**Product: six-rotor crop spraying drone, 10 litre class**

**Who needs it**
- Rental firms hire these aircraft to farms by the day. Crews change, and units are carried, dropped, rinsed and sent out again.
- Small, wet or steep fields need spraying where a tractor can't go.

**Goals**
- Carry and spray 10 L (10 kg) of liquid per flight.
- Spray at least 2 L/min.
- Hover at least 10 minutes from full load, and land with charge left.
- Thrust at least 1.8 times the loaded weight, for gusts.

**Size and mass**
- At most 2.3 m across, ready to fly.
- Packed for the van: within 1.0 x 1.0 m and 0.75 m high. One person packs it without tools.
- At most 20 kg dry, with battery.

**Must fit**
- The fleet's battery packs: 44.4 V, 16 Ah, 150 x 200 x 85 mm, 4.2 kg. Two QS8 power sockets and a data socket are at one end.
- Filling from a can: a clear opening of at least 60 mm.

**Hard use**
- Pesticide and fertiliser mist, dust, rain, and a rinse after each day.
- Level landings, fully loaded, at three times the weight.
- A damaged arm or leg is changed in the field with hand tools.

**Volume and cost**
- 500 a year.
- A middle-priced product: cost matters, but so does the cost of repairs.

**Making**
- We have the usual shop of a drone maker: machining, sheet and composite work, printing, electronics and final assembly. Suppliers cover castings, forgings, plastics, rubber, extrusions, coatings and motors.

# The design

**1. What the loads are**

I plan on 16.7 kg dry and 26.7 kg at take-off, or 262 N. Each of six rotors then carries 44 N in hover. I size each for 98 N, so the total is 588 N. Full thrust bends an arm. A landing at three times the weight puts 786 N on the gear, or 196 N on each of four legs.

**2. Liquid low, battery above it, electronics on top**

The tank hangs between the legs, with the battery on its top and the hub above both. A tank on the hub loses: 10 kg of moving liquid would stand above the rotors, and any leak would run on to the electronics. The filler stands on a low deck at the nose, mostly ahead of the hub, with a 68 mm opening. The pack slides out to the tail.

**3. Packing: arms that fold level**

- Rotors stand 702 mm from the centre with 630 mm propellers. This leaves about 67 mm between discs and a span of about 2.02 m.
- Rigid arms would measure 1.48 m over the pods, so they must fold.
- Folding downward would swing the nozzles, which hang about 150 mm below the arms, in toward the gear. The arms therefore fold level, 120° round the hub, each behind the next.
- The pods then sit 411 mm from the centre. The package is about 890 x 850 mm, with the blades laid back along the arms.

**4. A lock that takes the flight load off the hinge**

Full thrust puts 98 N x 382 mm = 37 N m across the joint. A hinge alone would lose: 0.1 mm of play over its 25 mm fork becomes 1.6 mm at the rotor. So two turned ferrules meet face to face, and an M40 x 2 sleeve draws them together like a union nut. Six turns free the thread, and the sleeve stays on the arm.

The hinge only carries the unlocked arm, roughly 1.2 kg at 0.35 m, or 4 N m. Disc springs under its nut give 2.5 N m of friction, so a folded arm stays put up to about 35° of tilt. Beyond that it needs a strap, which isn't in the model yet.

**5. Arms and hub**

- Arm tubes are 30 x 1.5 mm 7075-T6. The weakest section is at the root bolt: 98 N x 544 mm = 53 N m, over 741 mm³ with the hole taken out, gives 72 MPa; notch and gust fatigue are still to be worked out.
- Carbon tubes would save an estimated 0.5 kg. I choose aluminium tubes because they cost less and a rental crew can see a dent.
- Arm sockets sit between two phenolic laminate plates 46 mm apart. An arm's 58 N m becomes 1.17 kN in each plate, shared by four M4 screws. Laminate also insulates round the power board.

**6. Rotors**

| | Needed | Available |
|---|---|---|
| Hover torque | 1.2 to 1.35 N m | 1.4 N m rated |
| Full thrust torque | 3 N m | about 2.8 N m at the motor's 48 A |
| Thrust on bearings | 98 N | about 0.3 kN axially, a quarter of one 6900's static rating |

Torque follows thrust, so 3 N m at 98 N means 1.35 N m in hover, above my direct estimate of 1.2 N m; a thrust stand must settle it. The motor drives the propeller directly. Blades pivot on 8 mm shoulder screws and open by spin. I estimate 2 kN of pull per blade at full speed. On a 12 x 6.5 mm brass bush that is 26 MPa, with 51 MPa in the nylon beside it, which needs an overspeed test.

**7. Spraying under the rotors**

A separate boom would be one more thing to fold and break. Instead, four nozzle stations hang under the side and tail motors, in their downwash. The nose arms carry none, so the drone doesn't fly into its own spray. Eight tips of 0.3 L/min at 3 bar give 2.4 L/min. The pump gives 5 L/min, and its relief valve opens at 4 bar.

**8. Gear whose tubes can be changed singly**

Legs are 18 mm, skids 16 mm and crossbars 14 mm, all 7075 tube with 1 mm walls. Moulded fittings and cross bolts join them, so one bent tube can be changed alone. In the level landing, 196 N acts at the middle of a foam sleeve, 124 mm from the leg. The skid sees 24 N m over 160 mm³ at its bolt hole, or about 150 MPa.

**9. Power, leads and hoses**

Two QS8 plugs of 150 A each share the current in parallel. Six motors at 48 A would draw 288 A, and a plug that took over 52 % of that would be overloaded. The flight controller therefore caps the total at 260 A, by the current that the battery's data lead reports, so one plug can take 57 %. Current grows at least with thrust to the power 1.5, so the cap leaves about 91 N x (260 / 288)^(2/3) = 85 N per rotor. Two power wires and a signal lead run inside each arm, through clear 27 mm bores at the fold. A coil in the outer tube holds their slack. Hoses lie outside on the hinge side, under ties, where a leak is seen.

**Making, at 500 aircraft a year**

- *Motor mounts, forks, tongues (3,000 each):* die-cast A380, with draft, then machined at the fits.
- *Ferrules, sleeves, motor bases, bells, covers:* turned 6061. A bell's two seats share a chucking so that they run true, as do a sleeve's lip and thread.
- *Leg fittings (2,000 each) and blades:* moulded PA6-GF30.
- *Tank:* rotomoulded HDPE with blind brass inserts, so no screw pierces the wall.
- *Canopy and lower shell:* vacuum-formed ASA with 4° of draft.
- *Hub plates:* routed. *Brackets and battery plate:* laser-cut and bent. *Tubes:* sawn and drilled in jigs.
- *Bought:* motor kits, bearings, controllers, pump, nozzles, fittings, plugs, avionics and fasteners.

**Assembly and service**

1. Fit necks, inserts, pump, meter and battery plate to the tank.
2. Build both gear sides, screw them to the tank and clamp on the crossbars.
3. Build the hub on its lower plate and bolt it to the legs.
4. Build pods and arms, push the arms into their sockets, clamp them and plug them in.
5. Add upper plate, deck, avionics and canopy, then propellers and hoses.
6. Strap in the battery and plug it in last.

To change an arm, take off the canopy's four screws, unscrew its four posts and lift the deck, reach the plug through the upper plate's opening, free the leads and hose, take out the root bolt and loosen the pinch screws.

**Check against the brief**

| Target | Verdict |
|---|---|
| 10 L payload | to be tested; by estimate 10 L stands just below the filler neck |
| 2 L/min | met by tip rating, 2.4 L/min |
| 10 min hover | to be tested; 16 Ah x 0.85 / 72 A = 11.3 min, or about 10 min at 1.35 N m |
| Thrust 1.8 x weight | to be tested; about 85 N per rotor under the 260 A cap, 1.9 times |
| 2.3 m across | met, about 2.02 m |
| Packed 1.0 x 1.0 x 0.75 m | met, about 0.89 x 0.85 x 0.66 m |
| Packed without tools | to be tested; nothing needs a tool, but each 45 mm sleeve is tightened to about 6 N m by hand |
| 20 kg dry | to be weighed; planned 16.7 kg, while a sum of the pieces gives about 18.2 kg |
| Fleet battery | size and sockets met, 150 x 200 x 85 mm; whether the packs give 260 A and report current must be asked of the buyer |
| 60 mm filler | met, 68 mm |
| Landing at three times weight | to be tested; skids about 150 MPa |
| Carried and dropped | not shown; needs drop tests |
| Chemicals and rinsing | to be tested |
| Field repair | to be tested |
| Cost | not costed; pieces and repairs must be priced before release |

**Weak spots**

- At 18.2 kg dry, thrust under the current cap falls to about 1.84 times the weight, barely above the need, and hover to a little over 10 minutes, or about 9 if it takes the higher torque. Then mass must come off or the propeller improve.
- The lock's faces stay shut up to an estimated 14 N m, and hover needs about 13. Above that, lip and thread carry the pull. Gusts will work the joint, and only an O-ring's drag keeps the sleeve from turning back. A lock that can't work loose is therefore missed. Each sleeve needs a thumb-released catch, proved by repeated loading to 37 N m. Still to be worked out are where it grips, as the flutes end 17 mm short of the sleeve's fork end, how it clears the sleeve's travel and the fold, and how fine its steps must be, as one flute is already 0.125 mm along the thread.
- No sensor reports an open lock. The crew must check all six. One missed sleeve can bring the aircraft down, so a warning of open locks is a need, and it is missed. Each joint needs a switch that only a sleeve screwed home closes, and the motors must not start until all six are closed. Still to be worked out are a sealed switch for the 3 mm between sleeve and fork, its lead's way to the hub, and an input for it, as all 13 sockets of the flight controller are taken.
- A three-times landing on the nose ends of the skids alone gives 393 N x 219 mm, about 540 MPa. That bends them, and units do get dropped: the skids need a 2 mm wall, for about 330 MPa.
- At the 260 A cap the battery plugs run at 87 % of their rating if they share evenly. A split worse than 57 to 43 would still overheat one, so it must be measured. A lower cap would cost thrust, which has little to spare.
- Motors are vented, with no shaft seal and only shielded bearings. The daily rinse calls for sealed bearings and coated windings, neither of them specified so far. The hub has two small breather holes underneath. Neither motors nor hub should face a pressure jet; the buyer must say if crews use one.

**Open locks and hot plugs**

The model that follows doesn't yet have the sleeve catches or the lock switches. They and the current cap, a setting in the flight controller, hold up its release: no aircraft goes out on hire without all three.

design.py (build123d, millimetres) builds the pieces and their assembly, and ends with product, the parts list, where each made piece names the folder of its shop programs. Its other words: bodies: what moves as one, the first standing still; joins: how the copies of a body hold; joints: a tree, each at 0 in the pose drawn; stops: copies that meet at the end of a range; cables: drawn only; order: each copy with the way it comes from, and how far; show: about six seconds of the product at work; carries: the load of its use; yearly: how many are made in a year; spec: the ratings, loads, sizes and flows of such a product; drives: what moves each axis; tools: tool points with their payload; balances: it walks, flies, swims or balances. Part 1 of 4:

FILE: design.py
"""Six-rotor crop sprayer with folding arms and a 10 litre tank. The nose points to +y; arm 1 points to +x."""
import functools
import math

from build123d import *


def sin(degrees):
    return math.sin(math.radians(degrees))


def cos(degrees):
    return math.cos(math.radians(degrees))


def tan(degrees):
    return math.tan(math.radians(degrees))


# ---------------------------------------------------------------- standard sizes
PITCH = {3: 0.5, 4: 0.7, 5: 0.8, 6: 1.0, 8: 1.25}
CLEAR = {3: 3.4, 4: 4.5, 5: 5.5}
CAP_HEAD = {3: (5.5, 3, 2.5), 4: (7, 4, 3)}  # ISO 4762: diameter, height, key
BUTTON_HEAD = {3: (5.7, 1.65, 2), 4: (7.6, 2.2, 2.5), 5: (9.5, 2.75, 3), 6: (10.5, 3.3, 4)}  # ISO 7380
SUNK_HEAD = {4: (8.96, 2.48, 2.5)}  # ISO 10642
LOCK_NUT = {3: (5.5, 2.4, 4), 4: (7, 3.2, 5), 6: (10, 5.2, 7)}  # ISO 10511: flats, hexagon, overall
THIN_NUT = {6: (10, 3), 8: (13, 4)}  # ISO 4035: flats, height
WASHER = {4: (4.3, 9, 0.8), 5: (5.3, 10, 1), 6: (6.4, 12, 1.6)}  # ISO 7089
LARGE_WASHER = (5.3, 15, 1)  # ISO 7093, M5
CLINCH_HOLE, CLINCH_SHANK, CLINCH_D, CLINCH_H = 4.2, 0.9, 6.3, 1.5  # self-clinching nut M3
CORD, CORD_SET, CORD_GROOVE = 1.5, 1.2, 2  # O-rings: free, squeezed, and their groove's width
BEARING_BORE, BEARING_D, BEARING_W = 10, 22, 6  # 6900-ZZ
PLAY = 0.1  # on the diameter of bonded, clamped and piloted seats
GRIP, SEAT_GRIP = 0.08, 0.01  # interference of plugs, and of bearings in their seats
JOURNAL_PLAY = 0.02  # a motor's shaft slides through its seated bearings by hand, and is bonded in them with removable retaining compound
LEAD = 0.5  # lead-in chamfers
DRAFT, BLEND = 1, 1.5  # mouldings
CAST_DRAFT, CORE_DRAFT, CAST_STOCK = 1.5, 3, 0.3  # die castings

# ---------------------------------------------------------------- layout
ARMS = 6
ARM_STEP = 360 // ARMS
ARM_Z = 580
ROTOR_R = 702
JOINT_R = 320
POD_TILT = 4
SPRAY_ARMS = (0, 3, 4, 5)
ROTOR_POSE = (3, 106, 37, 80, 60, 56)  # propellers, from their arms
VALVE_POSE = (195, 240, 195, 240)  # nozzle valves, from +x

HUB_SIDES = (138, 142, 149, 144)  # shell walls from the centre, facing 0, 30, 60 and 90 degrees
PLATE_T, LOWER_T, PLATE_GAP, PLATE_INSET, PLATE_CORNER = 3, 4, 46, 5.5, 8  # the lower plate also bears the legs
LOWER_Z, UPPER_Z = ARM_Z - PLATE_GAP / 2 - LOWER_T, ARM_Z + PLATE_GAP / 2
HATCH_D, HATCH_TAB, HATCH_CORNER = 156, 14, 4  # the arms' plugs are reached through it
BREATHERS, BREATHER_D = [(-18, end * 122) for end in (-1, 1)], CLEAR[3]  # in the lower plate: outside pressure for the barometer, and drains for condensation
MAIN_LEAD, ARM_LEAD, PHASE_LEAD, SIGNAL_LEAD = 6.5, 4, 3.5, 2.5  # over the insulation: 8, 12 and 14 AWG, and screened signal leads
MAIN_GROMMET, NOSE_GROMMET, TAIL_GROMMET = ((0, 0), 35), ((0, 98), 16), ((-22, -100), 12)  # places and holes in the lower plate
GROMMETS, GROMMET_RIM, GROMMET_LIP, RUBBER_GRIP = (MAIN_GROMMET, NOSE_GROMMET, TAIL_GROMMET), 1.5, 2, 0.4
NOSE_LEADS, NOSE_SPREAD = [(-1.9, 0, ARM_LEAD), (2.6, 0, SIGNAL_LEAD), (1, -2.2, SIGNAL_LEAD), (1, 2.2, SIGNAL_LEAD)], 1.6  # in their loom, which spreads at the grommet
SHELL_T, SHELL_DRAFT, SHELL_CORNER, SKIRT_H, SEAM_GAP = 2, 4, 10, 29, 1
SEAM_SEAL_H, SEAM_LIP, SEAM_GRIP, SEAM_WEB = 6, 1, 0.2, 1.2  # an H-section strip between the rims of canopy and lower shell
FLOOR_SEAL_T, COLLAR_L, COLLAR_GRIP = 2.5, 9, 0.3  # a sponge strip round the lower plate, and the arms' rubber collars
CANOPY_EAVE, CANOPY_SLOPE, CANOPY_H = 28, 30, 69
SHELL_SCREW_Z, SEAL_T = -11, 0.8  # rubber washers, as squeezed
ANTENNA_X, ANTENNA_Z, ANTENNA_OUT, ANTENNA_H, ANTENNA_D, ANTENNA_HOLE, ANTENNA_STUD = 40, -14, 14, 74, 5, 6.2, 8
BRACKET_T, BRACKET_W, BRACKET_H, BRACKET_FOOT, BRACKET_BEND, BRACKET_SCREW = 1.5, 14, 19, 24, 1.5, 16
DECK_W, DECK_PITCH, DECK_CORNER, DECK_SLOT, DECK_SLOT_Y = 106, 90, 8, (56, 12), 42
SPACER_H, SPACER_AF, POST_STUD = 8, 5.5, 6
DECK_Z = UPPER_Z + PLATE_T + SPACER_H
POST_H = ARM_Z + CANOPY_H - SHELL_T - DECK_Z - PLATE_T
DECK_HOLES = [(x * DECK_PITCH / 2, y * DECK_PITCH / 2) for x in (1, -1) for y in (1, -1)]

SOCKET_R, SOCKET_L, SOCKET_BODY = 94, 72, 36  # from the centre, overall, between the plates
SOCKET_D, SOCKET_FLATS, SOCKET_RIB, SOCKET_RIB_Y = 42, 39, 9, 14
SOCKET_SCREWS, SOCKET_TAP = (7, 29), 8
SOCKET_BORE, SOCKET_STOP, SOCKET_BOLT, SOCKET_SLIT = 26, 8, 64, 48
SLIT_W, PINCH_Y, PINCH_SEAT, PINCH_SPOT = 1.5, 18, 6, 6.5

TUBE_D, TUBE_WALL = 30, 1.5
CROSS_HOLE = {3: 3.2, 4: 4.2}  # bolts that locate a tube
RING_BORE, FERRULE_FLOOR, MOUTH_ROUND = 33, 4, 2.5
FERRULE_WAY = TUBE_D - 2 * TUBE_WALL  # flush with the tubes, so that the loom slides
FERRULE_D = RING_BORE - PLAY
INNER_L, LOCK_THREAD, LOCK_PITCH, SPIGOT_L = 45, 40, 2, 8  # thread ferrule, M40 x 2
OUTER_L, FLANGE_D, FLANGE_L = 80, 37.3, 8  # flange ferrule
RING_D, RING_L, RING_FLATS = 39, 22, 38  # fork and tongue
RING_BOSS, RING_SCREW_L = 10, 8  # a short screw from each side pins ring, ferrule and tube, and ends flush with the bore
RING_BOSS_Z = FERRULE_WAY / 2 + RING_SCREW_L
FORK_BOLT, TONGUE_BOLT = RING_L / 2 - INNER_L, OUTER_L - RING_L / 2
SLEEVE_FROM, SLEEVE_TO, SLEEVE_D, SLEEVE_TURNS = -20, 19, 45, 11
SLEEVE_RUNOUT, SLEEVE_PLAY = 1.5 * LOCK_PITCH, 0.2  # behind its thread, and its play on both ferrules
SLEEVE_RING, SLEEVE_RING_BORE = 13.5, 32.5  # the O-ring whose drag alone resists its shaking loose, as it still lacks a catch
FLUTES, FLUTE_D, FLUTE_DEPTH, FLUTE_L = 16, 6, 1.2, 22
PIVOT_X, PIVOT_Y, PIVOT_EYE, PIVOT_HOLE = -10, 31, 7, 6.1
TONGUE_T, TONGUE_WEB, TONGUE_RIM, FORK_T, LUG_FILLET = 22, 3, 3.3, 5, 4
PIVOT_BUSH, PIVOT_BUSH_L, PIVOT_FLANGE, PIVOT_FLANGE_T = 8, 6, 12, 1.6  # nylon shoulder washers in the tongue's eye
# Two nested disc springs under the pivot's nut, 1.2 kN, draw the fork's cheeks on to these washers: 2.5 N m of friction keeps a folded arm folded
DISC, DISC_CONE, DISC_SET, DISCS = (6.2, 12.5, 0.7), 0.2, 0.1, 2  # DIN 2093 A 12.5; its cone as drawn, and as the nut leaves it
FORK_GAP = TONGUE_T + 2 * PIVOT_FLANGE_T
FORK_TOP, CHEEK_FROM = FORK_GAP / 2 + FORK_T, 21  # the fork's cheeks are milled outward of this
FOLD, STOP_REACH, STOP_T, HORN_REACH, HORN_W = 120, 16, 5, 20, 7  # a rib on the tongue meets two horns on the fork
ARM_LEADS = [(3.6, -6, ARM_LEAD), (-3.6, -6, ARM_LEAD), (0, 5, SIGNAL_LEAD)]  # plus, minus and throttle in the grommet that anchors them
ARM_SEAL, ARM_SEAL_LEAD = 28, 1.5  # that grommet, free
BRAID_D, BRAID_FROM, BRAID_TO, BRAID_Y, BRAID_LAY = 10, 135, 425, 7.5, 2.4  # the braided sleeve round them, from the centre
COIL_R, COIL_TURNS, COIL_PITCH, COIL_FROM, SHOCK_CORD = 9, 3.5, 34, 472, 3  # their slack in the outer tube, and the cord that draws it back

# ---------------------------------------------------------------- drive pod; z along the shaft, from the arm's axis
POD_D, POD_WALL, POD_BOTTOM, POD_TOP = 72, 3, -15, 21
CLAMP_D, CLAMP_STOP, CLAMP_END, CLAMP_WAY = 36, 54, 90, 24
CLAMP_BOLT, CLAMP_BOSS, CLAMP_TOP, CLAMP_BOTTOM, CLAMP_SLIT = 77, 10, 24, -13, 35
EAR_Y, EAR_D, EAR_H = 19, 8, 7
LAMP_X, LAMP_D, LAMP_H, LAMP_Z, LAMP_PAD, LAMP_STEM = -47, 20, 12, -16, 12, 6
COVER_D, COVER_T, COVER_PAD, COVER_PAD_H, COVER_EDGE = 71, 3, 50, 1, 2
COVER_PCD, COVER_BOSS, COVER_SCREWS, COVER_TAP = 59, 8, 3, 7
DRAIN_D, DRAIN_X = 3, -29  # on the cover's low side
MOTOR_PCD, PHASE_HOLE, PHASE_PCD, PHASE_AT = 35, 11, 4.6, (0, 25.5)
PHASE_SEAL, PHASE_SEAL_LEAD = 11.8, 0.8  # the silicone insert in that hole, free
PHASES = [(PHASE_PCD / 2 * cos(a), PHASE_PCD / 2 * sin(a)) for a in (180, 60, 300)]
MOTOR_D, BASE_T, BASE_PAD, BASE_PAD_T, SPIGOT_H, BASE_WAY = 71, 3, 42, 5, 2, 18
STATOR_D, STATOR_BORE, STATOR_H, STATOR_Z, STATOR_SEAT, SLOTS, COIL_RISE = 62, 26, 15, 29, 29, 24, 2.2  # 6215
TOOTH_W, COIL_W = 3, (4.6, 7)  # a stator's tooth, and its coil at the inner and outer end
BASE_TOP = 43
AIR_GAP, MAGNET_T, MAGNET_GAP, POLES, YOKE_D, YOKE_H = 0.4, 1.3, 1.6, 28, 68.6, 17
BELL_BOTTOM, BELL_ROOF, BELL_RIM, BELL_TOP, BELL_PAD = 25, 47, 49, 52, 36
VENTS, VENT_D, VENT_PCD = 6, 12, 51
SHAFT_SEAT, SHAFT_PRESS, HUB_PILOT, SHAFT_HEAD_H, SHAFT_TAP, END_FLOAT = 13, 0.05, 16, 2, 11, 0.2
SHAFT_HEAD, BASE_TUBE = HUB_PILOT - PLAY, STATOR_BORE - PLAY / 2
SHAFT_END = POD_TOP - SPIGOT_H
ESC, ESC_SCREWS, ESC_TAP = (36, 34, 16), [(0, -13), (0, 13)], 6
MR60, MR60_POLES, MR60_AT, LAMP_PORT = (22, 8, 6), 7, (-6, 9), 9  # the motor's socket on top of the controller, and the lamp's in its side

PROP_R, BLADE_PIVOT, BLADE_EYE, BLADE_ROOT_T, BLADE_NECK, BLADE_RISE = 315, 31, 14, 6.5, 16, 10  # 2 kN at full speed bears on the bush with 26 MPa, and gives 51 MPa beside it
HUB_W, HUB_T, HUB_BLOCK, HUB_PCD, STRAP_T = 26, 5.5, 32, 24, 2
HUB_FOOT, HUB_RELIEF = 2.5, 44  # under the pivots it reaches down beside the bell's pad
SHOULDER_D, SHOULDER_L, SHOULDER_FIT, SHOULDER_HEAD, SHOULDER_TAP, SHOULDER_THREAD = 8, 12, 0.03, (13, 3, 4), 6, 6  # M6
BLADE_BUSH, BLADE_WASHER = (8.05, 12, BLADE_ROOT_T), (8.2, 22, 0.5)  # the bush is moulded in
SPRING_WASHER, SPRING_GAP, SPRING_PRESS = (8.4, 16, 0.3), 0.7, 0.2  # curved washer, its fitted height, and how far it is drawn into the strap
HUB_GAP = BLADE_ROOT_T + 2 * BLADE_WASHER[2] + SPRING_GAP
SHOULDER_SEAT = SHOULDER_L - HUB_GAP - STRAP_T  # how deep a shoulder stands in the hub
BLADE_Z, STRAP_Z = BELL_TOP + HUB_T + BLADE_WASHER[2] + BLADE_ROOT_T / 2, BELL_TOP + HUB_T + HUB_GAP
BLADE_SWING = 90 + math.degrees(math.acos((HUB_BLOCK / 2 + BLADE_EYE) / BLADE_PIVOT))
BLADE_EDGE = 1
# from the pivot; leading and trailing edge; pitch angle; thickness; camber
BLADE_ROWS = [(BLADE_NECK, 13, -13, 0, 6.1, 0), (25, 13, -15, 7, 5.7, 0.1), (38, 16, -21, 17, 5, 0.7), (53, 20, -29, 21, 4.5, 1.4), (75, 22, -33, 19, 4.3, 1.9),
              (120, 20, -30, 14, 3.8, 1.8), (180, 16, -24, 10, 3.2, 1.4), (240, 11, -18, 8, 2.6, 1), (272, 7, -14, 7, 2.2, 0.7), (PROP_R - BLADE_PIVOT, 1, -11, 6, 1.8, 0.4)]

STEM_HEAD, STEM_HEAD_L, STEM_D, STEM_L, STEM_BORE = 18, 28, 11, 58, 6
STEM_THREAD, STEM_PITCH, STEM_THREAD_L, STEM_RELIEF = 10, 1, 9, (8.6, 2)  # M10 x 1
STEM_INLET, STEM_FLAT, STEM_SPOT, STEM_TAP = 23, 8, 10, 9
STEM_PIN_X, STEM_PIN_D, STEM_PIN_L, STEM_PIN_DEPTH = 6.5, 2, 8, 5  # clocks the stem
NOZZLE_SEAL, NOZZLE_SEAL_SET = (6, 9, 1.2), 1
NOZZLE_D, NOZZLE_H, NOZZLE_NECK, NOZZLE_FORK, NOZZLE_SPLAY, NOZZLE_BRANCH = 19, 26, 14, 38, 36, 22
NOZZLE_CAP_D, NOZZLE_CAP_H, NOZZLE_SPIGOT = 23, 19, 8

SKID_X, SKID_L, SKID_D = 303, 570, 16
FOAM_D, FOAM_L, FOAM_END = 32, 208, 294
SKID_Z = FOAM_D / 2
LEG_D, LEG_Y, LEG_LEAN, GEAR_WALL = 18, 66, 21, 1
BAR_D, BAR_Z, BAR_STOP = 14, 94, 14
FITTING_D, FITTING_FLATS, LEG_WAY = 25, 24, 15
SKID_TEE_L, SKID_TEE_H, SKID_TEE_STOP, SKID_TEE_BOLT = 40, 40, 11, 28
BAR_TEE_L, BAR_TEE_REACH, BAR_TEE_D, BAR_TEE_FLATS, BAR_TEE_BOLT, BAR_TEE_GAP = 34, 38, 21, 20, 28, 0.6
LUG_T, COLLAR_DRAFT = 4.5, 0.5
LEG_SOCKET_L, LEG_SOCKET_BOLT, LEG_SOCKET_STOP, LEG_FLANGE, LEG_SCREW_Y = 46, 32, 8, (55, 29), 21
HANGER_Z, HANGER_L, HANGER_BOLT, HANGER_TIP = 338, 28, 18, 9  # tank brackets
GUSSET_T, GUSSET_Y = 3, 7.3  # two under each bracket's lug, beside its screw


def leg_x(z):
    return SKID_X - (z - SKID_Z) * tan(LEG_LEAN)


def leg_run(z):
    """Along a leg, from the skid's axis to the height z."""
    return (z - SKID_Z) / cos(LEG_LEAN)


LEG_L = round(leg_run(LOWER_Z) - LEG_SOCKET_STOP - SKID_TEE_STOP, 1)
BAR_L = round(2 * (leg_x(BAR_Z) - BAR_STOP), 1)

# ---------------------------------------------------------------- tank
TANK_WALL, TANK_ROUND, TANK_BLEND, LEDGE_BLEND = 3, 14, 6, 5
TANK_BOTTOM, TANK_WAIST, TANK_TOP = 222, 355, 438
TANK_PLAN = [(116, -146), (154, -95), (154, 88), (30, 208)]  # centres of the waist's rounds
TANK_LEANS = [(2, 33), (10, 37), (LEG_LEAN, 39), (12, 36), (5, 51)]  # above and below the waist, from tail to nose
TRAY_Z, TRAY_W, TRAY_LEAN = 412, 176, 25
NOSE_Y, NOSE_Z, NOSE_LEAN = 115, 400, 20  # the filler stands on this low deck: 10 litres stay just under its neck, and the tank keeps its air space
KEEL_W, KEEL_Y, KEEL_Z, KEEL_DRAFT = 52, 56, 340, 2  # a fold in the floor, the baffle against sloshing
POCKET_W, POCKET_Y, POCKET_Z = 104, -105, 338
CHANNEL_W, CHANNEL_Y, CHANNEL_Z = 20, -72, 300
STEP_Y, STEP_Z = 36, 268
LEDGE_X, LEDGE_W, GROOVE_R, RECESS_DRAFT = 128, 40, 13, 3
INSERT_KNURL, INSERT_L, INSERT_FLANGE, INSERT_RISE, INSERT_TAP = 9, 12, 13, 2, 12.5  # knurled inserts M5 in blind bosses, so no screw pierces the wall; pressed in hot, not moulded in
INSERT_D, INSERT_DEPTH = INSERT_KNURL - 0.4, INSERT_L + 1  # their pockets, whose wall melts into the knurl
HANGER_SCREW_X = 143
FILLER_Y, FILLER_D, FILLER_H, FILLER_PITCH, FILLER_HOLE = 165, 80, 22, 3, 68  # M80 x 3
OUTLET_Y, OUTLET_D, OUTLET_H, OUTLET_PITCH, OUTLET_HOLE = 3, 36, 15, 2, 24  # M36 x 2
NECK_FLANGE, NECK_FLANGE_T, NECK_SPIGOT, GASKET_T, GASKET_SET = 4, 2, 3, 2, 1.6
CAP_WALL, CAP_TOP, FILLER_CAP_H, FILLER_GRIPS, OUTLET_CAP_H, OUTLET_GRIPS = 4, 3, 21, 18, 14, 10
CAP_SPOKES, CAP_SPOKE, CAP_PANEL, CAP_PANEL_DEPTH = 3, 8, (12, 36), 0.8  # sunk panels in the filler cap
VENT_HOLE, VENT_BORE, VENT_GRIP, VENT_BEAK = 6, 3, 0.4, 7
PORT_THREAD, PORT_PITCH, PORT_HOLE, PORT_GLAND, PORT_BOSS, PORT_H = 12, 1.5, 12.2, 15.5, 22, 2  # M12 x 1.5 bulkhead
STRAINER_D, STRAINER_H, STRAINER_NUT = 18, 36, 12  # it is the outlet elbow's nut
PORT_STUD = PORT_H + CAP_TOP + STRAINER_NUT
SENSOR_AT, SENSOR_D, SENSOR_STEM, BUSH_LIP = (34, STEP_Y, 246), 14, 10, 1
SUCTION_D, HOSE_D, HOSE_WALL = 12, 8, 1.5
HOSE_ANGLE, TIE_W, TIE_T, TIES = -35, 3.6, 1, (235, 440, 580)  # hoses lie on the hinge side of their arms; ties, from the centre
LEG_TIES, LOOM_ANGLE = (490, 400), 45  # the pump's and sensors' leads run down the right front leg
SUCTION_Z, METER_L, ELBOW_REACH = 185, 42, 22
PUMP_AT, PUMP_D, PUMP_MOTOR, PUMP_HEAD, PUMP_PORT = (-8, 78, 224), 42, 50, 24, 12
PUMP_SPAN, PUMP_HOLE = (90, 56), 7  # its four screws, astride the baffle, in holes that take up the tank's shrinkage
PUMP_FEET = [(x * PUMP_SPAN[0] / 2 - PUMP_AT[0], y * PUMP_SPAN[1] / 2) for x in (-1, 1) for y in (-1, 1)]
BYPASS_D, BYPASS_H = 14, 8  # the cap of its relief valve
SUCTION_BEND = 4 * SUCTION_D
PUMP_FOOT, PUMP_OUTLET = 18, (12, -13)  # the outlet's x and z from the pump's origin
TEE_REACH, TEE_D = 18, 14
BRANCH_TEE = (124, -29, 17)  # x, y, and under the lower plate

CARRIER_T, CARRIER_W, CARRIER_FROM, CARRIER_TO, CARRIER_BEND = 2, 150, -140, 104, 2  # battery plate
CARRIER_Z = TRAY_Z + INSERT_RISE
CARRIER_SCREWS = [(x, y) for x in (-62, 62) for y in (-128, 94)]
SCREW_SLOT, TAB_SLOT = (11.5, 7.5), (7.5, CLEAR[5])  # they take up the tank's shrinkage
CARRIER_SLOTS, CARRIER_SLOT, CARRIER_SLOT_PITCH, CARRIER_SLOT_X = 8, (40, 9), 22, 28
TAB_W, TAB_Z = 26, 397
LIP_W, LIP_H, LIP_RELIEF, LIP_FROM, LIP_WINDOW = 84, 26, 4, 78, 28  # the pack's front stop, with a window for the long strap
BATTERY, BATTERY_Y, BATTERY_EDGE, PAD_T, PAD = (CARRIER_W, 200, 85), -12, 6, 5, (20, 190)  # the pads lift it clear of the screws' heads
PAD_X, PAD_CORNER = 59, 5
LIP_PAD, LIP_PAD_Z = (68, 16), 10  # it keeps the pack off the lip; above the pack's underside
STRAP_W, STRAP_WEB, STRAP_Y, BUCKLE, BUCKLE_X = 25, 1.5, (-67, 43), (25, 31, 4), -40
BATTERY_Z = CARRIER_Z + CARRIER_T + PAD_T
BATTERY_FRONT = BATTERY_Y + BATTERY[1] / 2
LIP_Y = BATTERY_FRONT + PAD_T
QS8, QS8_POLES, MAIN_PLUGS, PLUG_DEPTH = (26, 14, 32), 13, [(54, 487), (60, 447)], 8
DATA_PLUG, DATA_PLUG_D, DATA_PLUG_L, DATA_NOSE = (-36, 478), 10, 18, 7
CLIP_AT, CLIP_BORE, CLIP_W, CLIP_T, CLIP_REACH = (20, -81), 16, 12, 1.6, 16
CLIP_SCREW = (CLIP_AT[0] + CLIP_REACH, CLIP_AT[1])

# ---------------------------------------------------------------- electronics
BOARD_D, BOARD_T, BOARD_PCD, BOARD_HOLE, LEAD_HOLE, LEAD_X, LEAD_Y = 116, 2, 100, 3.2, 4.5, 12, 4
LEAD_SLOT = 2 * LEAD_Y + LEAD_HOLE  # both plus leads share a plated slot, between the minus leads, so that their fields cancel at the compass
MAIN_LEADS = [(x, y, MAIN_LEAD) for side in (1, -1) for x, y in ((0, side * LEAD_Y), (side * LEAD_X, 0))]
BOARD_Z = LOWER_Z + LOWER_T + SPACER_H
BOARD_HOLES = [(BOARD_PCD / 2 * cos(a), BOARD_PCD / 2 * sin(a)) for a in (30, 150, 210, 330)]
XT60, XT60_POLES, XT30, XT30_POLES = (15.5, 8, 9.5), 7.2, (10, 5, 8), 5  # width, height and length of the sockets
XT60_PINS, XT30_PINS = (7.65, 2.7), (7, 1.9)  # behind the face, and their holes
SOCKET_FACE, PLUG_L, NOSE_L = 57, 18, 7.5
AUX_ANGLES = (90, 270)  # pump and power module
CONTROLLER, CONTROLLER_PAD = (72, 46, 18), (66, 40, 3)
PMU, PMU_Y = (46, 30, 14), -92
RECEIVER, RECEIVER_R, RECEIVER_ANGLE, RECEIVER_PORT, RECEIVER_COAX = (40, 22, 11), 104, 330, 13, (-3, 4)
GNSS_D, GNSS_H, GNSS_Y, GNSS_STUD, GNSS_STUD_L, GNSS_HOLE, GNSS_WASHER = 46, 13, 45, 8, 8, 8.2, 30  # on the canopy's crown, where its compass is furthest from the power leads

ON = (Align.CENTER, Align.CENTER, Align.MIN)
UNDER = (Align.CENTER, Align.CENTER, Align.MAX)
THROUGH = 200


# ================================================================ sketches and cutters
def half_section(points):
    """The outline of a turned shape, as (radius, z)."""
    with BuildSketch(Plane.XZ) as outline:
        with BuildLine():
            Polyline(points, close=True)
        make_face()
    return outline.sketch


def round_with_flats(d, flats, plane=Plane.XY, turn=0):
    with BuildSketch(plane) as section:
        Circle(d / 2)
        Rectangle(2 * d, flats, rotation=turn, mode=Mode.INTERSECT)
    return section.sketch


def drill_depth(size, depth):
    """How far the tap drill's full diameter goes for a thread of this depth."""
    return depth + 3 * PITCH[size]


def blind_thread(size, depth):
    """A tapped hole from z = 0 down, with its drill's point."""
    core, deep = (size - PITCH[size]) / 2, drill_depth(size, depth)
    with BuildPart() as hole:
        revolve(half_section([(0, 0), (size / 2, 0), (size / 2, -depth), (core, -depth), (core, -deep), (0, -deep - core / tan(59))]), Axis.Z)
    return hole.part


def cross_hole(d, at, along):
    with Locations(Plane(at, z_dir=along)):
        Cylinder(d / 2, THROUGH, mode=Mode.SUBTRACT)


def bore_lead(d, at, outward):
    """The lead-in at the mouth of a bore."""
    with Locations(Plane(at, z_dir=outward)):
        Cone(d / 2, d / 2 + LEAD, LEAD, align=UNDER, mode=Mode.SUBTRACT)


def wall(point, facing, lean):
    """A plane through a point that faces a compass angle and leans back (faces up) by lean."""
    return Plane(point, z_dir=(cos(facing) * cos(lean), sin(facing) * cos(lean), sin(lean)))


def faceted(walls, radius=0):
    """What lies behind all the walls, grown by a radius that rounds its edges."""
    with BuildPart() as body:
        Box(2000, 2000, 2000)
        for plane in walls:
            split(bisect_by=plane, keep=Keep.BOTTOM)
        if radius:
            offset(amount=radius, kind=Kind.ARC)
    return body.part


# ================================================================ hub
def hub_walls():
    """Compass angle and distance of the hub's twelve walls."""
    return [(a, HUB_SIDES[min(a % 180, 180 - a % 180) // 30]) for a in range(0, 360, 30)]


def shell_body(way, inset=0):
    """The outside of the canopy (way 1) or lower shell (way -1), about the arms' plane, inset by a wall's thickness."""
    walls, foot = [], 2 * SHELL_CORNER
    for a, far in hub_walls():
        core = far - SHELL_CORNER
        walls.append(wall((core * cos(a), core * sin(a), 0), a, way * SHELL_DRAFT))
        if way > 0:
            eave = core - CANOPY_EAVE * tan(SHELL_DRAFT)
            walls.append(wall((eave * cos(a), eave * sin(a), CANOPY_EAVE), a, 90 - CANOPY_SLOPE))
    crown = CANOPY_H - SHELL_CORNER if way > 0 else SKIRT_H + 2
    return faceted([*walls, wall((0, 0, way * crown), 0, 90 * way), wall((0, 0, -way * foot), 0, -90 * way)], SHELL_CORNER - inset)


def on_shell(x, z, end=-1, inset=0):
    """A plane on the lower shell's tail (end -1) or nose wall, facing out."""
    far = HUB_SIDES[3] - SHELL_CORNER + (SHELL_CORNER - inset) / cos(SHELL_DRAFT) + z * tan(SHELL_DRAFT)
    return Plane((x, end * far, z), x_dir=(-end, 0, 0), z_dir=(0, end * cos(SHELL_DRAFT), -sin(SHELL_DRAFT)))


NOTCH_R = SOCKET_D / 2 + SEAM_GAP
ARM_WALLS = {far - SHELL_T / 2: [a for a, other in hub_walls()[::2] if other == far] for far in HUB_SIDES[::2]}  # the arms, by the middle of their wall


def arm_notches():
    with BuildPart() as notches:
        for k in range(ARMS):
            with Locations(Rot(0, 0, k * ARM_STEP) * Plane.YZ.offset(SOCKET_R + SOCKET_BODY).location):
                Cylinder(NOTCH_R, SOCKET_L, align=ON)
    return notches.part


def make_canopy():
    with BuildPart() as canopy:
        add(shell_body(1))
        add(shell_body(1, SHELL_T), mode=Mode.SUBTRACT)
        split(bisect_by=Plane.XY.offset(SEAM_GAP))
        add(arm_notches(), mode=Mode.SUBTRACT)
        with Locations([(x, y, CANOPY_H) for x, y in DECK_HOLES]):
            Hole(CLEAR[3] / 2, 2 * SHELL_T)
        with Locations((0, GNSS_Y, CANOPY_H)):
            Hole(GNSS_HOLE / 2, 2 * SHELL_T)
    return canopy.part


def make_lower_shell():
    with BuildPart() as shell:
        add(shell_body(-1))
        add(shell_body(-1, SHELL_T), mode=Mode.SUBTRACT)
        split(bisect_by=Plane.XY, keep=Keep.BOTTOM)
        split(bisect_by=Plane.XY.offset(-SKIRT_H))
        add(arm_notches(), mode=Mode.SUBTRACT)
        with Locations([on_shell(0, SHELL_SCREW_Z, end) for end in (-1, 1)]):
            Hole(CLEAR[3] / 2, 2 * SHELL_T)
        with Locations([on_shell(side * ANTENNA_X, ANTENNA_Z) for side in (-1, 1)]):
            Hole(ANTENNA_HOLE / 2, 2 * SHELL_T)
    return shell.part


def hub_plan(inset, corner):
    """The hub's twelve-sided outline, so far inside its walls."""
    corners = []
    for (a, p), (b, q) in zip(hub_walls(), hub_walls()[1:] + hub_walls()[:1]):
        p, q = p - inset, q - inset
        corners.append(((p * sin(b) - q * sin(a)) / sin(b - a), (q * cos(a) - p * cos(b)) / sin(b - a)))
    with BuildSketch() as outline:
        Polygon(corners, align=None)
        fillet(outline.vertices(), corner)
    return outline.sketch


def plate_outline():
    return hub_plan(PLATE_INSET, PLATE_CORNER)


SOCKET_HOLES = [((SOCKET_R + r) * cos(a) - y * sin(a), (SOCKET_R + r) * sin(a) + y * cos(a))
                for a in range(0, 360, ARM_STEP) for r in SOCKET_SCREWS for y in (-SOCKET_RIB_Y, SOCKET_RIB_Y)]
LEGS = [(side, end) for side in (1, -1) for end in (-1, 1)]
LEG_HOLES = [(side * leg_x(LOWER_Z), end * LEG_Y + y) for side, end in LEGS for y in (-LEG_SCREW_Y, LEG_SCREW_Y)]
BRACKET_Y = on_shell(0, -PLATE_GAP / 2, 1, SHELL_T).origin.Y  # the lower shell's inside, level with the plate
BRACKET_HOLES = [(0, end * (BRACKET_Y - BRACKET_SCREW)) for end in (-1, 1)]
TEE_HOLES = [(side * BRANCH_TEE[0], BRANCH_TEE[1]) for side in (1, -1)]


def make_lower_plate():
    with BuildPart() as plate:
        extrude(plate_outline(), LOWER_T)
        with Locations([*SOCKET_HOLES, *LEG_HOLES, CLIP_SCREW]):
            Hole(CLEAR[4] / 2)
        with Locations(BOARD_HOLES + BRACKET_HOLES + TEE_HOLES):
            Hole(CLEAR[3] / 2)
        with Locations(BREATHERS):
            Hole(BREATHER_D / 2)
        for at, d in GROMMETS:
            with Locations(at):
                Hole(d / 2)
    return plate.part


def make_upper_plate():
    with BuildPart() as plate:
        extrude(plate_outline(), PLATE_T)
        with BuildSketch() as hatch:
            Circle(HATCH_D / 2)
            with PolarLocations(DECK_PITCH / 2 / cos(45) + HATCH_TAB, len(DECK_HOLES), 45):
                SlotCenterToCenter(2 * HATCH_TAB, HATCH_TAB, mode=Mode.SUBTRACT)
            fillet(hatch.vertices().filter_by(lambda v: abs(math.hypot(v.X, v.Y) - HATCH_D / 2) < 0.01 and abs(v.X * v.Y) > 1), HATCH_CORNER)
        extrude(amount=PLATE_T, mode=Mode.SUBTRACT)
        with Locations(SOCKET_HOLES):
            Hole(CLEAR[4] / 2)
        with Locations(DECK_HOLES):
            Hole(CLEAR[3] / 2)
    return plate.part


def make_deck():
    with BuildPart() as deck:
        with BuildSketch():
            RectangleRounded(DECK_W, DECK_W, DECK_CORNER)
            with Locations((0, DECK_SLOT_Y), (0, -DECK_SLOT_Y)):
                SlotOverall(*DECK_SLOT, mode=Mode.SUBTRACT)
        extrude(amount=PLATE_T)
        with Locations(DECK_HOLES):
            Hole(CLEAR[3] / 2)
    return deck.part


def bent_strip(flat, leg, thickness, radius, angle):
    """Side view in YZ of a strip on z = 0 whose outer faces meet at the origin: flat toward -y, then a leg at angle from +y."""
    back = thickness * tan(angle / 2)
    tip = Vector(leg * cos(angle), leg * sin(angle))
    with BuildSketch(Plane.YZ) as side:
        Polygon((-flat, 0), (0, 0), tip, tip + Vector(-sin(angle), cos(angle)) * thickness, (-back, thickness), (-flat, thickness), align=None)
        fillet(side.vertices().sort_by_distance((-back, thickness, 0))[0], radius)
        fillet(side.vertices().sort_by_distance((0, 0, 0))[0], radius + thickness)
    return side.sketch


BRACKET_ANGLE = 90 - SHELL_DRAFT
BRACKET_UP = (SHELL_SCREW_Z + PLATE_GAP / 2) / sin(BRACKET_ANGLE) + SHELL_T * tan(SHELL_DRAFT)  # to the shell's screw, along the leg
BRACKET_LEG = wall((0, BRACKET_UP * cos(BRACKET_ANGLE), BRACKET_UP * sin(BRACKET_ANGLE)), 90, -SHELL_DRAFT)


def make_shell_bracket():
    with BuildPart() as bracket:
        extrude(bent_strip(BRACKET_FOOT, BRACKET_H, BRACKET_T, BRACKET_BEND, BRACKET_ANGLE), BRACKET_W / 2, both=True)
        with Locations((0, -BRACKET_SCREW), BRACKET_LEG):
            Hole(CLINCH_HOLE / 2, 2 * BRACKET_T)
    return bracket.part


def socket_section():
    """The arm socket's extrusion; x is the aircraft's vertical."""
    with BuildSketch() as section:
        add(round_with_flats(SOCKET_D, SOCKET_FLATS, turn=90))
        with Locations((0, SOCKET_RIB_Y), (0, -SOCKET_RIB_Y)):
            Rectangle(PLATE_GAP, SOCKET_RIB)
        Circle(SOCKET_BORE / 2, mode=Mode.SUBTRACT)
    return section.sketch


def make_arm_socket():
    seat, nose = (TUBE_D + PLAY) / 2, SOCKET_D / 2
    with BuildPart() as socket:
        extrude(socket_section(), SOCKET_L)
        revolve(half_section([(nose, SOCKET_BODY), (PLATE_GAP, SOCKET_BODY), (PLATE_GAP, SOCKET_L), (nose - 2 * LEAD, SOCKET_L), (nose, SOCKET_L - 2 * LEAD)]), Axis.Z, mode=Mode.SUBTRACT)
        revolve(half_section([(0, SOCKET_STOP), (seat, SOCKET_STOP), (seat, SOCKET_L - LEAD), (seat + LEAD, SOCKET_L), (0, SOCKET_L)]), Axis.Z, mode=Mode.SUBTRACT)
        with Locations((0, 0, SOCKET_L)):
            Box(SLIT_W, 2 * SOCKET_D, SOCKET_SLIT, align=UNDER, mode=Mode.SUBTRACT)
        cross_hole(CROSS_HOLE[4], (0, 0, SOCKET_BOLT), (1, 0, 0))
        for y in (-PINCH_Y, PINCH_Y):
            cross_hole(3, (0, y, SOCKET_BOLT), (1, 0, 0))  # M3
            with Locations(Plane((0, y, SOCKET_BOLT), z_dir=(-1, 0, 0))):
                Cylinder(CLEAR[3] / 2, SOCKET_D, align=ON, mode=Mode.SUBTRACT)
                with Locations((0, 0, PINCH_SEAT)):
                    Cylinder(PINCH_SPOT / 2, SOCKET_D, align=ON, mode=Mode.SUBTRACT)
        thread = blind_thread(4, SOCKET_TAP)
        with Locations([Plane((x * PLATE_GAP / 2, y * SOCKET_RIB_Y, z), z_dir=(x, 0, 0)) for x in (-1, 1) for y in (-1, 1) for z in SOCKET_SCREWS]):
            add(thread, mode=Mode.SUBTRACT)
    return socket.part


def make_arm_collar():
    """It seals between a socket and the shells' notches; two nibs stop the socket's slit."""
    with BuildSketch() as section:
        Circle(NOTCH_R + COLLAR_GRIP)
        add(round_with_flats(SOCKET_D - 2 * PLAY, SOCKET_FLATS - 2 * PLAY, turn=90), mode=Mode.SUBTRACT)
        with Locations([(0, side * (TUBE_D + NOTCH_R * 2) / 4) for side in (-1, 1)]):
            Rectangle(SLIT_W + 2 * PLAY, NOTCH_R - TUBE_D / 2)
    with BuildPart() as collar:
        extrude(section.sketch, COLLAR_L)
    return collar.part


# ================================================================ tank
def tank_hull(inset):
    plan = [(-TANK_PLAN[0][0], TANK_PLAN[0][1]), *TANK_PLAN, (-TANK_PLAN[-1][0], TANK_PLAN[-1][1])]
    walls = [wall((0, 0, TANK_TOP - TANK_ROUND), 0, 90), wall((0, 0, TANK_BOTTOM + TANK_ROUND), 0, -90)]
    for (x0, y0), (x1, y1), (above, below) in zip(plan, plan[1:], TANK_LEANS):
        facing = math.degrees(math.atan2(x0 - x1, y1 - y0))
        for side in (1, -1) if y0 != y1 else (1,):
            walls += [wall((side * x0, y0, TANK_WAIST), facing if side > 0 else 180 - facing, lean) for lean in (above, -below)]
    return faceted(walls, TANK_ROUND - inset)


def recess(x0, x1, y0, y1, z, way, lean, inset):
    """A drafted, rounded cutter with its floor at z, open upward (way 1) or downward."""
    r, core = TANK_BLEND, z + way * TANK_BLEND
    edges = [((x1 - r, 0, core), 0), ((x0 + r, 0, core), 180), ((0, y1 - r, core), 90), ((0, y0 + r, core), 270)]
    walls = [wall(point, facing, -way * lean) for point, facing in edges]
    return faceted([*walls, wall((0, 0, core), 0, -90 * way), wall((0, 0, z + way * THROUGH), 0, 90 * way)], r + inset)


@functools.cache
def tank_body(inset=0):
    """The tank's outside, or with inset the room in it."""
    far = 2 * THROUGH
    cutters = [recess(-TRAY_W / 2, TRAY_W / 2, -far, far, TRAY_Z, 1, TRAY_LEAN, inset),
               recess(-far, far, NOSE_Y, far, NOSE_Z, 1, NOSE_LEAN, inset),
               recess(-POCKET_W / 2, POCKET_W / 2, -far, POCKET_Y, POCKET_Z, -1, RECESS_DRAFT, inset),
               recess(-CHANNEL_W / 2, CHANNEL_W / 2, -far, CHANNEL_Y, CHANNEL_Z, -1, DRAFT, inset),
               recess(-far, far, STEP_Y, far, STEP_Z, -1, RECESS_DRAFT, inset),
               recess(-KEEL_W / 2, KEEL_W / 2, KEEL_Y, far, KEEL_Z, -1, KEEL_DRAFT, inset)]
    ledges = [recess(*sorted((side * LEDGE_X, side * far)), end * LEG_Y - LEDGE_W / 2, end * LEG_Y + LEDGE_W / 2, HANGER_Z + INSERT_RISE, -1, RECESS_DRAFT, inset) for side, end in LEGS]
    grooves = [on_leg(side, end, TANK_WAIST) * Cylinder(GROOVE_R + inset, far) for side, end in LEGS]
    hull = tank_hull(inset)
    with BuildPart() as body:
        add(hull)
        for cutter in cutters:
            add(cutter, mode=Mode.SUBTRACT)
            fillet(body.edges(Select.NEW), TANK_BLEND - inset)
        for cutter in ledges + grooves:
            add(cutter, mode=Mode.SUBTRACT)
            fillet(body.edges(Select.NEW), LEDGE_BLEND - inset)
    return body.part


def on_leg(side, end, z):
    """On a leg's axis at the height z: its z runs up the leg, its x outward."""
    return Pos(side * leg_x(z), end * LEG_Y, z) * Rot(0, 0, 90 - 90 * side) * Rot(0, -LEG_LEAN, 0)


FLIP = Rot(180, 0, 0)
FILLER_PLACE = Pos(0, FILLER_Y, NOSE_Z)
OUTLET_PLACE = Pos(0, OUTLET_Y, TANK_BOTTOM) * FLIP
TAIL_LEAN = TANK_LEANS[0][0]
TAB_PLANE = wall((0, TANK_PLAN[0][1] - TANK_ROUND / cos(TAIL_LEAN) + (TAB_Z - TANK_WAIST) * tan(TAIL_LEAN), TAB_Z), 270, TAIL_LEAN)
SENSOR_PLANE = wall((SENSOR_AT[0], STEP_Y - (STEP_Z - TANK_BLEND - SENSOR_AT[2]) * tan(RECESS_DRAFT) - TANK_BLEND * (1 / cos(RECESS_DRAFT) - 1), SENSOR_AT[2]), 90, -RECESS_DRAFT)
HANGER_SEATS = [Pos(side * HANGER_SCREW_X, end * LEG_Y, HANGER_Z + INSERT_RISE) * FLIP for side, end in LEGS]
PUMP_SEATS = [Pos(PUMP_AT[0] + x, PUMP_AT[1] + y, STEP_Z) * FLIP for x, y in PUMP_FEET]
CARRIER_SEATS = [*(Pos(x, y, TRAY_Z) for x, y in CARRIER_SCREWS), TAB_PLANE.location]
INSERT_SEATS = HANGER_SEATS + PUMP_SEATS + CARRIER_SEATS
TANK_HOLES = [(FILLER_PLACE, FILLER_HOLE + 2 * NECK_SPIGOT), (OUTLET_PLACE, OUTLET_HOLE + 2 * NECK_SPIGOT), (SENSOR_PLANE.location, SENSOR_D)]


def insert_room(skin=0):
    """An insert's pocket in the tank's face, or with skin the boss that forms over it."""
    with BuildPart() as room:
        Cylinder(INSERT_D / 2 + skin, INSERT_DEPTH + skin, align=UNDER)
        if skin:
            fillet(room.edges().sort_by(Axis.Z)[0], skin)
    return room.part


def make_tank():
    outside, inside, boss, pocket = tank_body(), tank_body(TANK_WALL), insert_room(TANK_WALL), insert_room()
    with BuildPart() as room:
        add(inside)
        with Locations(INSERT_SEATS):
            add(boss, mode=Mode.SUBTRACT)
    with BuildPart() as tank:
        add(outside)
        add(room.part, mode=Mode.SUBTRACT)
        with Locations(INSERT_SEATS):
            add(pocket, mode=Mode.SUBTRACT)
        for place, d in TANK_HOLES:
            with Locations(place):
                Hole(d / 2, 2 * TANK_WALL)
    return tank.part


# ================================================================ propeller
def blade_stations():
    """The blade's rows at closer steps, on curves that never overshoot them."""
    rates = [[(q - p) / (b[0] - a[0]) for p, q in zip(a, b)] for a, b in zip(BLADE_ROWS, BLADE_ROWS[1:])]
    slopes = [rates[0], *([2 * p * q / (p + q) if p * q > 0 else 0 for p, q in zip(a, b)] for a, b in zip(rates, rates[1:])), rates[-1]]
    stations = []
    for a, b, m, n in zip(BLADE_ROWS, BLADE_ROWS[1:], slopes, slopes[1:]):
        h = b[0] - a[0]
        count = math.ceil(h / 20)
        for t in (i / count for i in range(count)):
            stations.append([(1 + 2 * t) * (1 - t) ** 2 * p + t * (1 - t) ** 2 * h * u + t * t * (3 - 2 * t) * q + t * t * (t - 1) * h * v for p, q, u, v in zip(a, b, m, n)])
    return [*stations, BLADE_ROWS[-1]]


def foil_point(station, share, face):
    """A point at a share of the chord on the upper (face 1) or lower (-1) skin, or on the camber line (0)."""
    x, lead, trail, angle, thick, camber = station
    half = (thick - BLADE_EDGE / 3) * 1.3 * math.sqrt(share) * (1 - share) + BLADE_EDGE / 2 * share
    y, z = lead + (trail - lead) * share, 4 * camber * share * (1 - share) + face * half
    rise = BLADE_RISE * (max(x - BLADE_NECK, 0) / (PROP_R - BLADE_PIVOT - BLADE_NECK)) ** 2
    return Vector(x, y * cos(angle) - z * sin(angle), y * sin(angle) + z * cos(angle) + rise)


def foil(station):
    shares = [(1 - cos(a)) / 2 for a in range(0, 181, 20)]
    upper, lower = ([foil_point(station, share, face) for share in shares] for face in (1, -1))
    skins = [Edge.make_spline(points, parameters=list(range(len(shares)))) for points in (upper, lower)]
    return Face(Wire([*skins, Edge.make_line(upper[-1], lower[-1])]))


def blade(hand):
    """A blade along +x from its pivot; hand 1 turns anticlockwise from above."""
    foils = [foil(station) for station in blade_stations()]
    with BuildPart() as part:
        with BuildSketch() as root:
            Circle(BLADE_EYE)
            Rectangle(BLADE_NECK, 2 * BLADE_EYE, align=(Align.MIN, Align.CENTER))
        extrude(root.sketch, BLADE_ROOT_T / 2, both=True)
        loft(foils)
        Hole(BLADE_BUSH[1] / 2, BLADE_ROOT_T)
        if hand < 0:
            mirror(about=Plane.XZ, mode=Mode.REPLACE)
    return part.part


def make_left_blade():
    return blade(1)


def make_right_blade():
    return blade(-1)


HUB_HOLES = [(HUB_PCD / 2 * cos(a), HUB_PCD / 2 * sin(a)) for a in range(45, 360, 90)]
PIVOTS = [(BLADE_PIVOT, 0), (-BLADE_PIVOT, 0)]


def hub_outline():
    with BuildSketch() as outline:
        SlotCenterToCenter(2 * BLADE_PIVOT, HUB_W)
    return outline.sketch


def make_propeller_hub():
    with BuildPart() as hub:
        extrude(hub_outline(), HUB_T)
        extrude(hub_outline(), -HUB_FOOT)
        Box(HUB_RELIEF, HUB_W, HUB_FOOT, align=UNDER, mode=Mode.SUBTRACT)
        extrude(round_with_flats(HUB_BLOCK, HUB_W), HUB_T + HUB_GAP)
        Hole(HUB_PILOT / 2)
        with Locations(HUB_HOLES):
            Hole(CLEAR[3] / 2)
        with Locations([(x, y, HUB_T) for x, y in PIVOTS]):
            CounterBoreHole(SHOULDER_TAP / 2, SHOULDER_D / 2, SHOULDER_SEAT)
    return hub.part


def make_hub_strap():
    with BuildPart() as strap:
        extrude(hub_outline(), STRAP_T)
        with Locations(HUB_HOLES):
            Hole(CLEAR[3] / 2)
        with Locations(PIVOTS):
            Hole((SHOULDER_D + PLAY) / 2)
    return strap.part


# ================================================================ folding joint; turned pieces have z along the arm, from the joint's face
# The sleeve is a union nut: its lip bears behind the outer ferrule's flange, and its thread draws that on to the inner ferrule's face.
# Its plain bore bridges that flange and the inner ferrule's spigot, and takes the shear. Greased and tightened with 6 N m it pulls 1.7 kN, which keeps the narrow faces
# shut up to 14 N m (hovering asks 13); beyond that, lip and thread carry the pull without play. Gusts work the joint then, and only the O-ring's drag keeps the sleeve from turning back: it still lacks a catch.
def tube(d, thickness, length):
    with BuildSketch() as section:
        Circle(d / 2)
        Circle(d / 2 - thickness, mode=Mode.SUBTRACT)
    extrude(section.sketch, length)


INNER_FROM, OUTER_FROM = SOCKET_R + SOCKET_STOP, JOINT_R + FERRULE_FLOOR
INNER_TUBE_L, OUTER_TUBE_L = JOINT_R - FERRULE_FLOOR - INNER_FROM, ROTOR_R - CLAMP_STOP - OUTER_FROM
INNER_HOLES = [((0, 0, SOCKET_BOLT - SOCKET_STOP), (1, 0, 0)), ((0, 0, JOINT_R + FORK_BOLT - INNER_FROM), (1, 0, 0))]
OUTER_HOLES = [((0, 0, TONGUE_BOLT - FERRULE_FLOOR), (1, 0, 0)), ((0, 0, ROTOR_R - CLAMP_BOLT / cos(POD_TILT) - OUTER_FROM), (cos(POD_TILT), 0, sin(POD_TILT)))]


def make_inner_tube():
    with BuildPart() as part:
        tube(TUBE_D, TUBE_WALL, INNER_TUBE_L)
        for at, along in INNER_HOLES:
            cross_hole(CROSS_HOLE[4], at, along)
    return part.part


def make_outer_tube():
    with BuildPart() as part:
        tube(TUBE_D, TUBE_WALL, OUTER_TUBE_L)
        for at, along in OUTER_HOLES:
            cross_hole(CROSS_HOLE[4], at, along)
    return part.part


TUBE_SEAT = (TUBE_D + PLAY) / 2
THREAD_LEAD, LOCK_THREAD_END = 1.3, RING_L - INNER_L
THREAD_OUT = [(FERRULE_D / 2 - LEAD, -INNER_L), (FERRULE_D / 2, LEAD - INNER_L), (FERRULE_D / 2, LOCK_THREAD_END), (LOCK_THREAD / 2 - THREAD_LEAD, LOCK_THREAD_END),
              (LOCK_THREAD / 2, LOCK_THREAD_END + THREAD_LEAD), (LOCK_THREAD / 2, -SPIGOT_L - THREAD_LEAD), (FLANGE_D / 2, -SPIGOT_L), (FLANGE_D / 2, -LEAD), (FLANGE_D / 2 - LEAD, 0)]
THREAD_IN = [(TUBE_SEAT + LEAD, -INNER_L), (TUBE_SEAT, LEAD - INNER_L), (TUBE_SEAT, -FERRULE_FLOOR), (FERRULE_WAY / 2, -FERRULE_FLOOR), (FERRULE_WAY / 2, 0)]

FLANGE_OUT = [(FLANGE_D / 2 - LEAD, 0), (FLANGE_D / 2, LEAD), (FLANGE_D / 2, FLANGE_L), (FERRULE_D / 2, FLANGE_L), (FERRULE_D / 2, OUTER_L - LEAD), (FERRULE_D / 2 - LEAD, OUTER_L)]
FLANGE_IN = [(FERRULE_WAY / 2, 0), (FERRULE_WAY / 2, FERRULE_FLOOR), (TUBE_SEAT, FERRULE_FLOOR), (TUBE_SEAT, OUTER_L - LEAD), (TUBE_SEAT + LEAD, OUTER_L)]
SLEEVE_BORE, SLEEVE_LIP, SLEEVE_GROOVE = (FLANGE_D + SLEEVE_PLAY) / 2, (FERRULE_D + SLEEVE_PLAY) / 2, FERRULE_D / 2 + CORD_SET
SLEEVE_CORE = LOCK_THREAD / 2 - 0.525 * LOCK_PITCH
SLEEVE_OUT = [(SLEEVE_D / 2 - 2 * LEAD, SLEEVE_FROM), (SLEEVE_D / 2, SLEEVE_FROM + 2 * LEAD), (SLEEVE_D / 2, SLEEVE_TO - 2 * LEAD), (SLEEVE_D / 2 - 2 * LEAD, SLEEVE_TO)]
SLEEVE_IN = [(LOCK_THREAD / 2 + LEAD, SLEEVE_FROM), (LOCK_THREAD / 2, SLEEVE_FROM + LEAD), (LOCK_THREAD / 2, -SPIGOT_L), (SLEEVE_CORE, -SPIGOT_L),
             (SLEEVE_CORE, SLEEVE_RUNOUT - SPIGOT_L - LEAD), (SLEEVE_BORE, SLEEVE_RUNOUT - SPIGOT_L), (SLEEVE_BORE, FLANGE_L), (SLEEVE_LIP + LEAD / 2, FLANGE_L), (SLEEVE_LIP, FLANGE_L + LEAD / 2), (SLEEVE_LIP, SLEEVE_TO)]


def round_mouth(ferrule):
    """The loom bends over this edge when the arm folds."""
    fillet(ferrule.edges().filter_by(GeomType.CIRCLE).filter_by_position(Axis.Z, -PLAY, PLAY).sort_by(SortBy.RADIUS)[0], MOUTH_ROUND)


def make_thread_ferrule():
    with BuildPart() as ferrule:
        revolve(half_section(THREAD_OUT + THREAD_IN[::-1]), Axis.Z)
        round_mouth(ferrule)
        cross_hole(CROSS_HOLE[4], (0, 0, FORK_BOLT), (1, 0, 0))
    return ferrule.part


def make_flange_ferrule():
    with BuildPart() as ferrule:
        revolve(half_section(FLANGE_OUT + FLANGE_IN[::-1]), Axis.Z)
        round_mouth(ferrule)
        cross_hole(CROSS_HOLE[4], (0, 0, TONGUE_BOLT), (1, 0, 0))
    return ferrule.part


def make_lock_sleeve():
    with BuildPart() as sleeve:
        revolve(half_section(SLEEVE_OUT + SLEEVE_IN[::-1]), Axis.Z)
        with Locations((0, 0, SLEEVE_RING)):
            Cylinder(SLEEVE_GROOVE, CORD_GROOVE, mode=Mode.SUBTRACT)
        with Locations((0, 0, SLEEVE_TO)), PolarLocations(SLEEVE_D / 2 - FLUTE_DEPTH + FLUTE_D / 2, FLUTES):
            Cylinder(FLUTE_D / 2, FLUTE_L, align=UNDER, mode=Mode.SUBTRACT)
    return sleeve.part


def hinge_ring(start):
    """The ring of a fork or tongue, along x from start."""
    extrude(round_with_flats(RING_D, RING_FLATS, Plane.YZ.offset(start)), RING_L)


def ring_bosses(start):
    with Locations((start + RING_L / 2, 0, 0)):
        add(revolve(drafted_post(RING_BOSS, -RING_BOSS_Z, RING_BOSS_Z, 0), Axis.Z, mode=Mode.PRIVATE))


def hinge_holes(start, eye):
    with Locations(Plane.YZ.offset(start).location):
        Cylinder(RING_BORE / 2, RING_L, align=ON, mode=Mode.SUBTRACT)
    cross_hole(4, (start + RING_L / 2, 0, 0), (0, 0, 1))  # M4
    cross_hole(eye, (PIVOT_X, PIVOT_Y, 0), (0, 0, 1))


def lug_outline(near, far, back, radius):
    """A lug from the ring's near and far faces out to the pivot's eye; back lists the corners of its outer edge."""
    inner, way = PIVOT_Y - PIVOT_EYE, math.copysign(1, near)
    with BuildSketch() as outline:
        with BuildLine():
            Polyline((PIVOT_X, PIVOT_Y + PIVOT_EYE), *back, (far, RING_D / 2), (far, 0), (near, 0), (near, inner), (PIVOT_X, inner))
            ThreePointArc((PIVOT_X, inner), (PIVOT_X - way * PIVOT_EYE, PIVOT_Y), (PIVOT_X, PIVOT_Y + PIVOT_EYE))
        make_face()
        fillet(outline.vertices().sort_by_distance((near, inner, 0))[0], LUG_FILLET)
        for corner in back:
            fillet(outline.vertices().sort_by_distance((*corner, 0))[0], radius)
    return outline.sketch


STOP_OFF = PIVOT_EYE - FORK_GAP * tan(CAST_DRAFT)  # the horns' edge from the pivot, less the draft on horn and rib


def on_stop(reach):
    """A point on the horns' edge, so far along the folded tongue."""
    return PIVOT_X + reach * cos(FOLD) - STOP_OFF * sin(FOLD), PIVOT_Y + reach * sin(FOLD) + STOP_OFF * cos(FOLD)


HORN_FOOT, HORN_TIP = on_stop((PIVOT_EYE - STOP_OFF * cos(FOLD)) / sin(FOLD)), on_stop(HORN_REACH)


def fork_gap():
    """The room between the fork's lugs as cast, along x."""
    def half(y):
        return FORK_GAP / 2 - CAST_STOCK - (HORN_TIP[1] - y) * tan(CORE_DRAFT)

    with BuildSketch(Plane.YZ.offset(-INNER_L - RING_L / 2)) as section:
        Polygon((0, -half(0)), (THROUGH / 2, -half(THROUGH / 2)), (THROUGH / 2, half(THROUGH / 2)), (0, half(0)), align=None)
    with BuildPart() as gap:
        extrude(section.sketch, INNER_L + RING_L / 2)
    return gap.part


def fork_casting():
    start, gap = -INNER_L, fork_gap()
    lug = lug_outline(start + RING_L, start, [HORN_FOOT, HORN_TIP, (HORN_TIP[0] - HORN_W, HORN_TIP[1])], BLEND)
    with BuildPart() as fork:
        extrude(lug, FORK_TOP, taper=CAST_DRAFT)
        mirror(about=Plane.XY)
        add(gap, mode=Mode.SUBTRACT)
        hinge_ring(start)
        on_ring = [e for e in fork.edges().filter_by(Axis.X) if abs(math.hypot(e.center().Y, e.center().Z) - RING_D / 2) < 0.01]
        fillet([e for e in on_ring if e.center().Y > RING_D / 3 and abs(e.center().Z) > 1], BLEND)
        ring_bosses(start)
    return fork.part


def make_fork():
    casting = fork_casting()
    with BuildPart() as fork:
        add(casting)
        with Locations((0, CHEEK_FROM, 0)):
            Box(THROUGH, THROUGH, FORK_GAP, align=(Align.CENTER, Align.MIN, Align.CENTER), mode=Mode.SUBTRACT)
        hinge_holes(-INNER_L, PIVOT_HOLE)
    return fork.part


POCKET_FROM, POCKET_HALF, POCKET_KNEE, POCKET_END = PIVOT_X + STOP_REACH + STOP_T / 2 + LEAD, PIVOT_EYE - TONGUE_RIM, OUTER_L - RING_L + TONGUE_RIM, RING_D / 2 + LEAD
TONGUE_POCKET = [(POCKET_FROM, PIVOT_Y - POCKET_HALF), (POCKET_KNEE - LUG_FILLET, PIVOT_Y - POCKET_HALF), (POCKET_KNEE, PIVOT_Y - POCKET_HALF - LUG_FILLET), (POCKET_KNEE, POCKET_END),
                 (OUTER_L - TONGUE_RIM - BLEND, POCKET_END), (POCKET_KNEE - LEAD, PIVOT_Y + POCKET_HALF), (POCKET_FROM, PIVOT_Y + POCKET_HALF)]
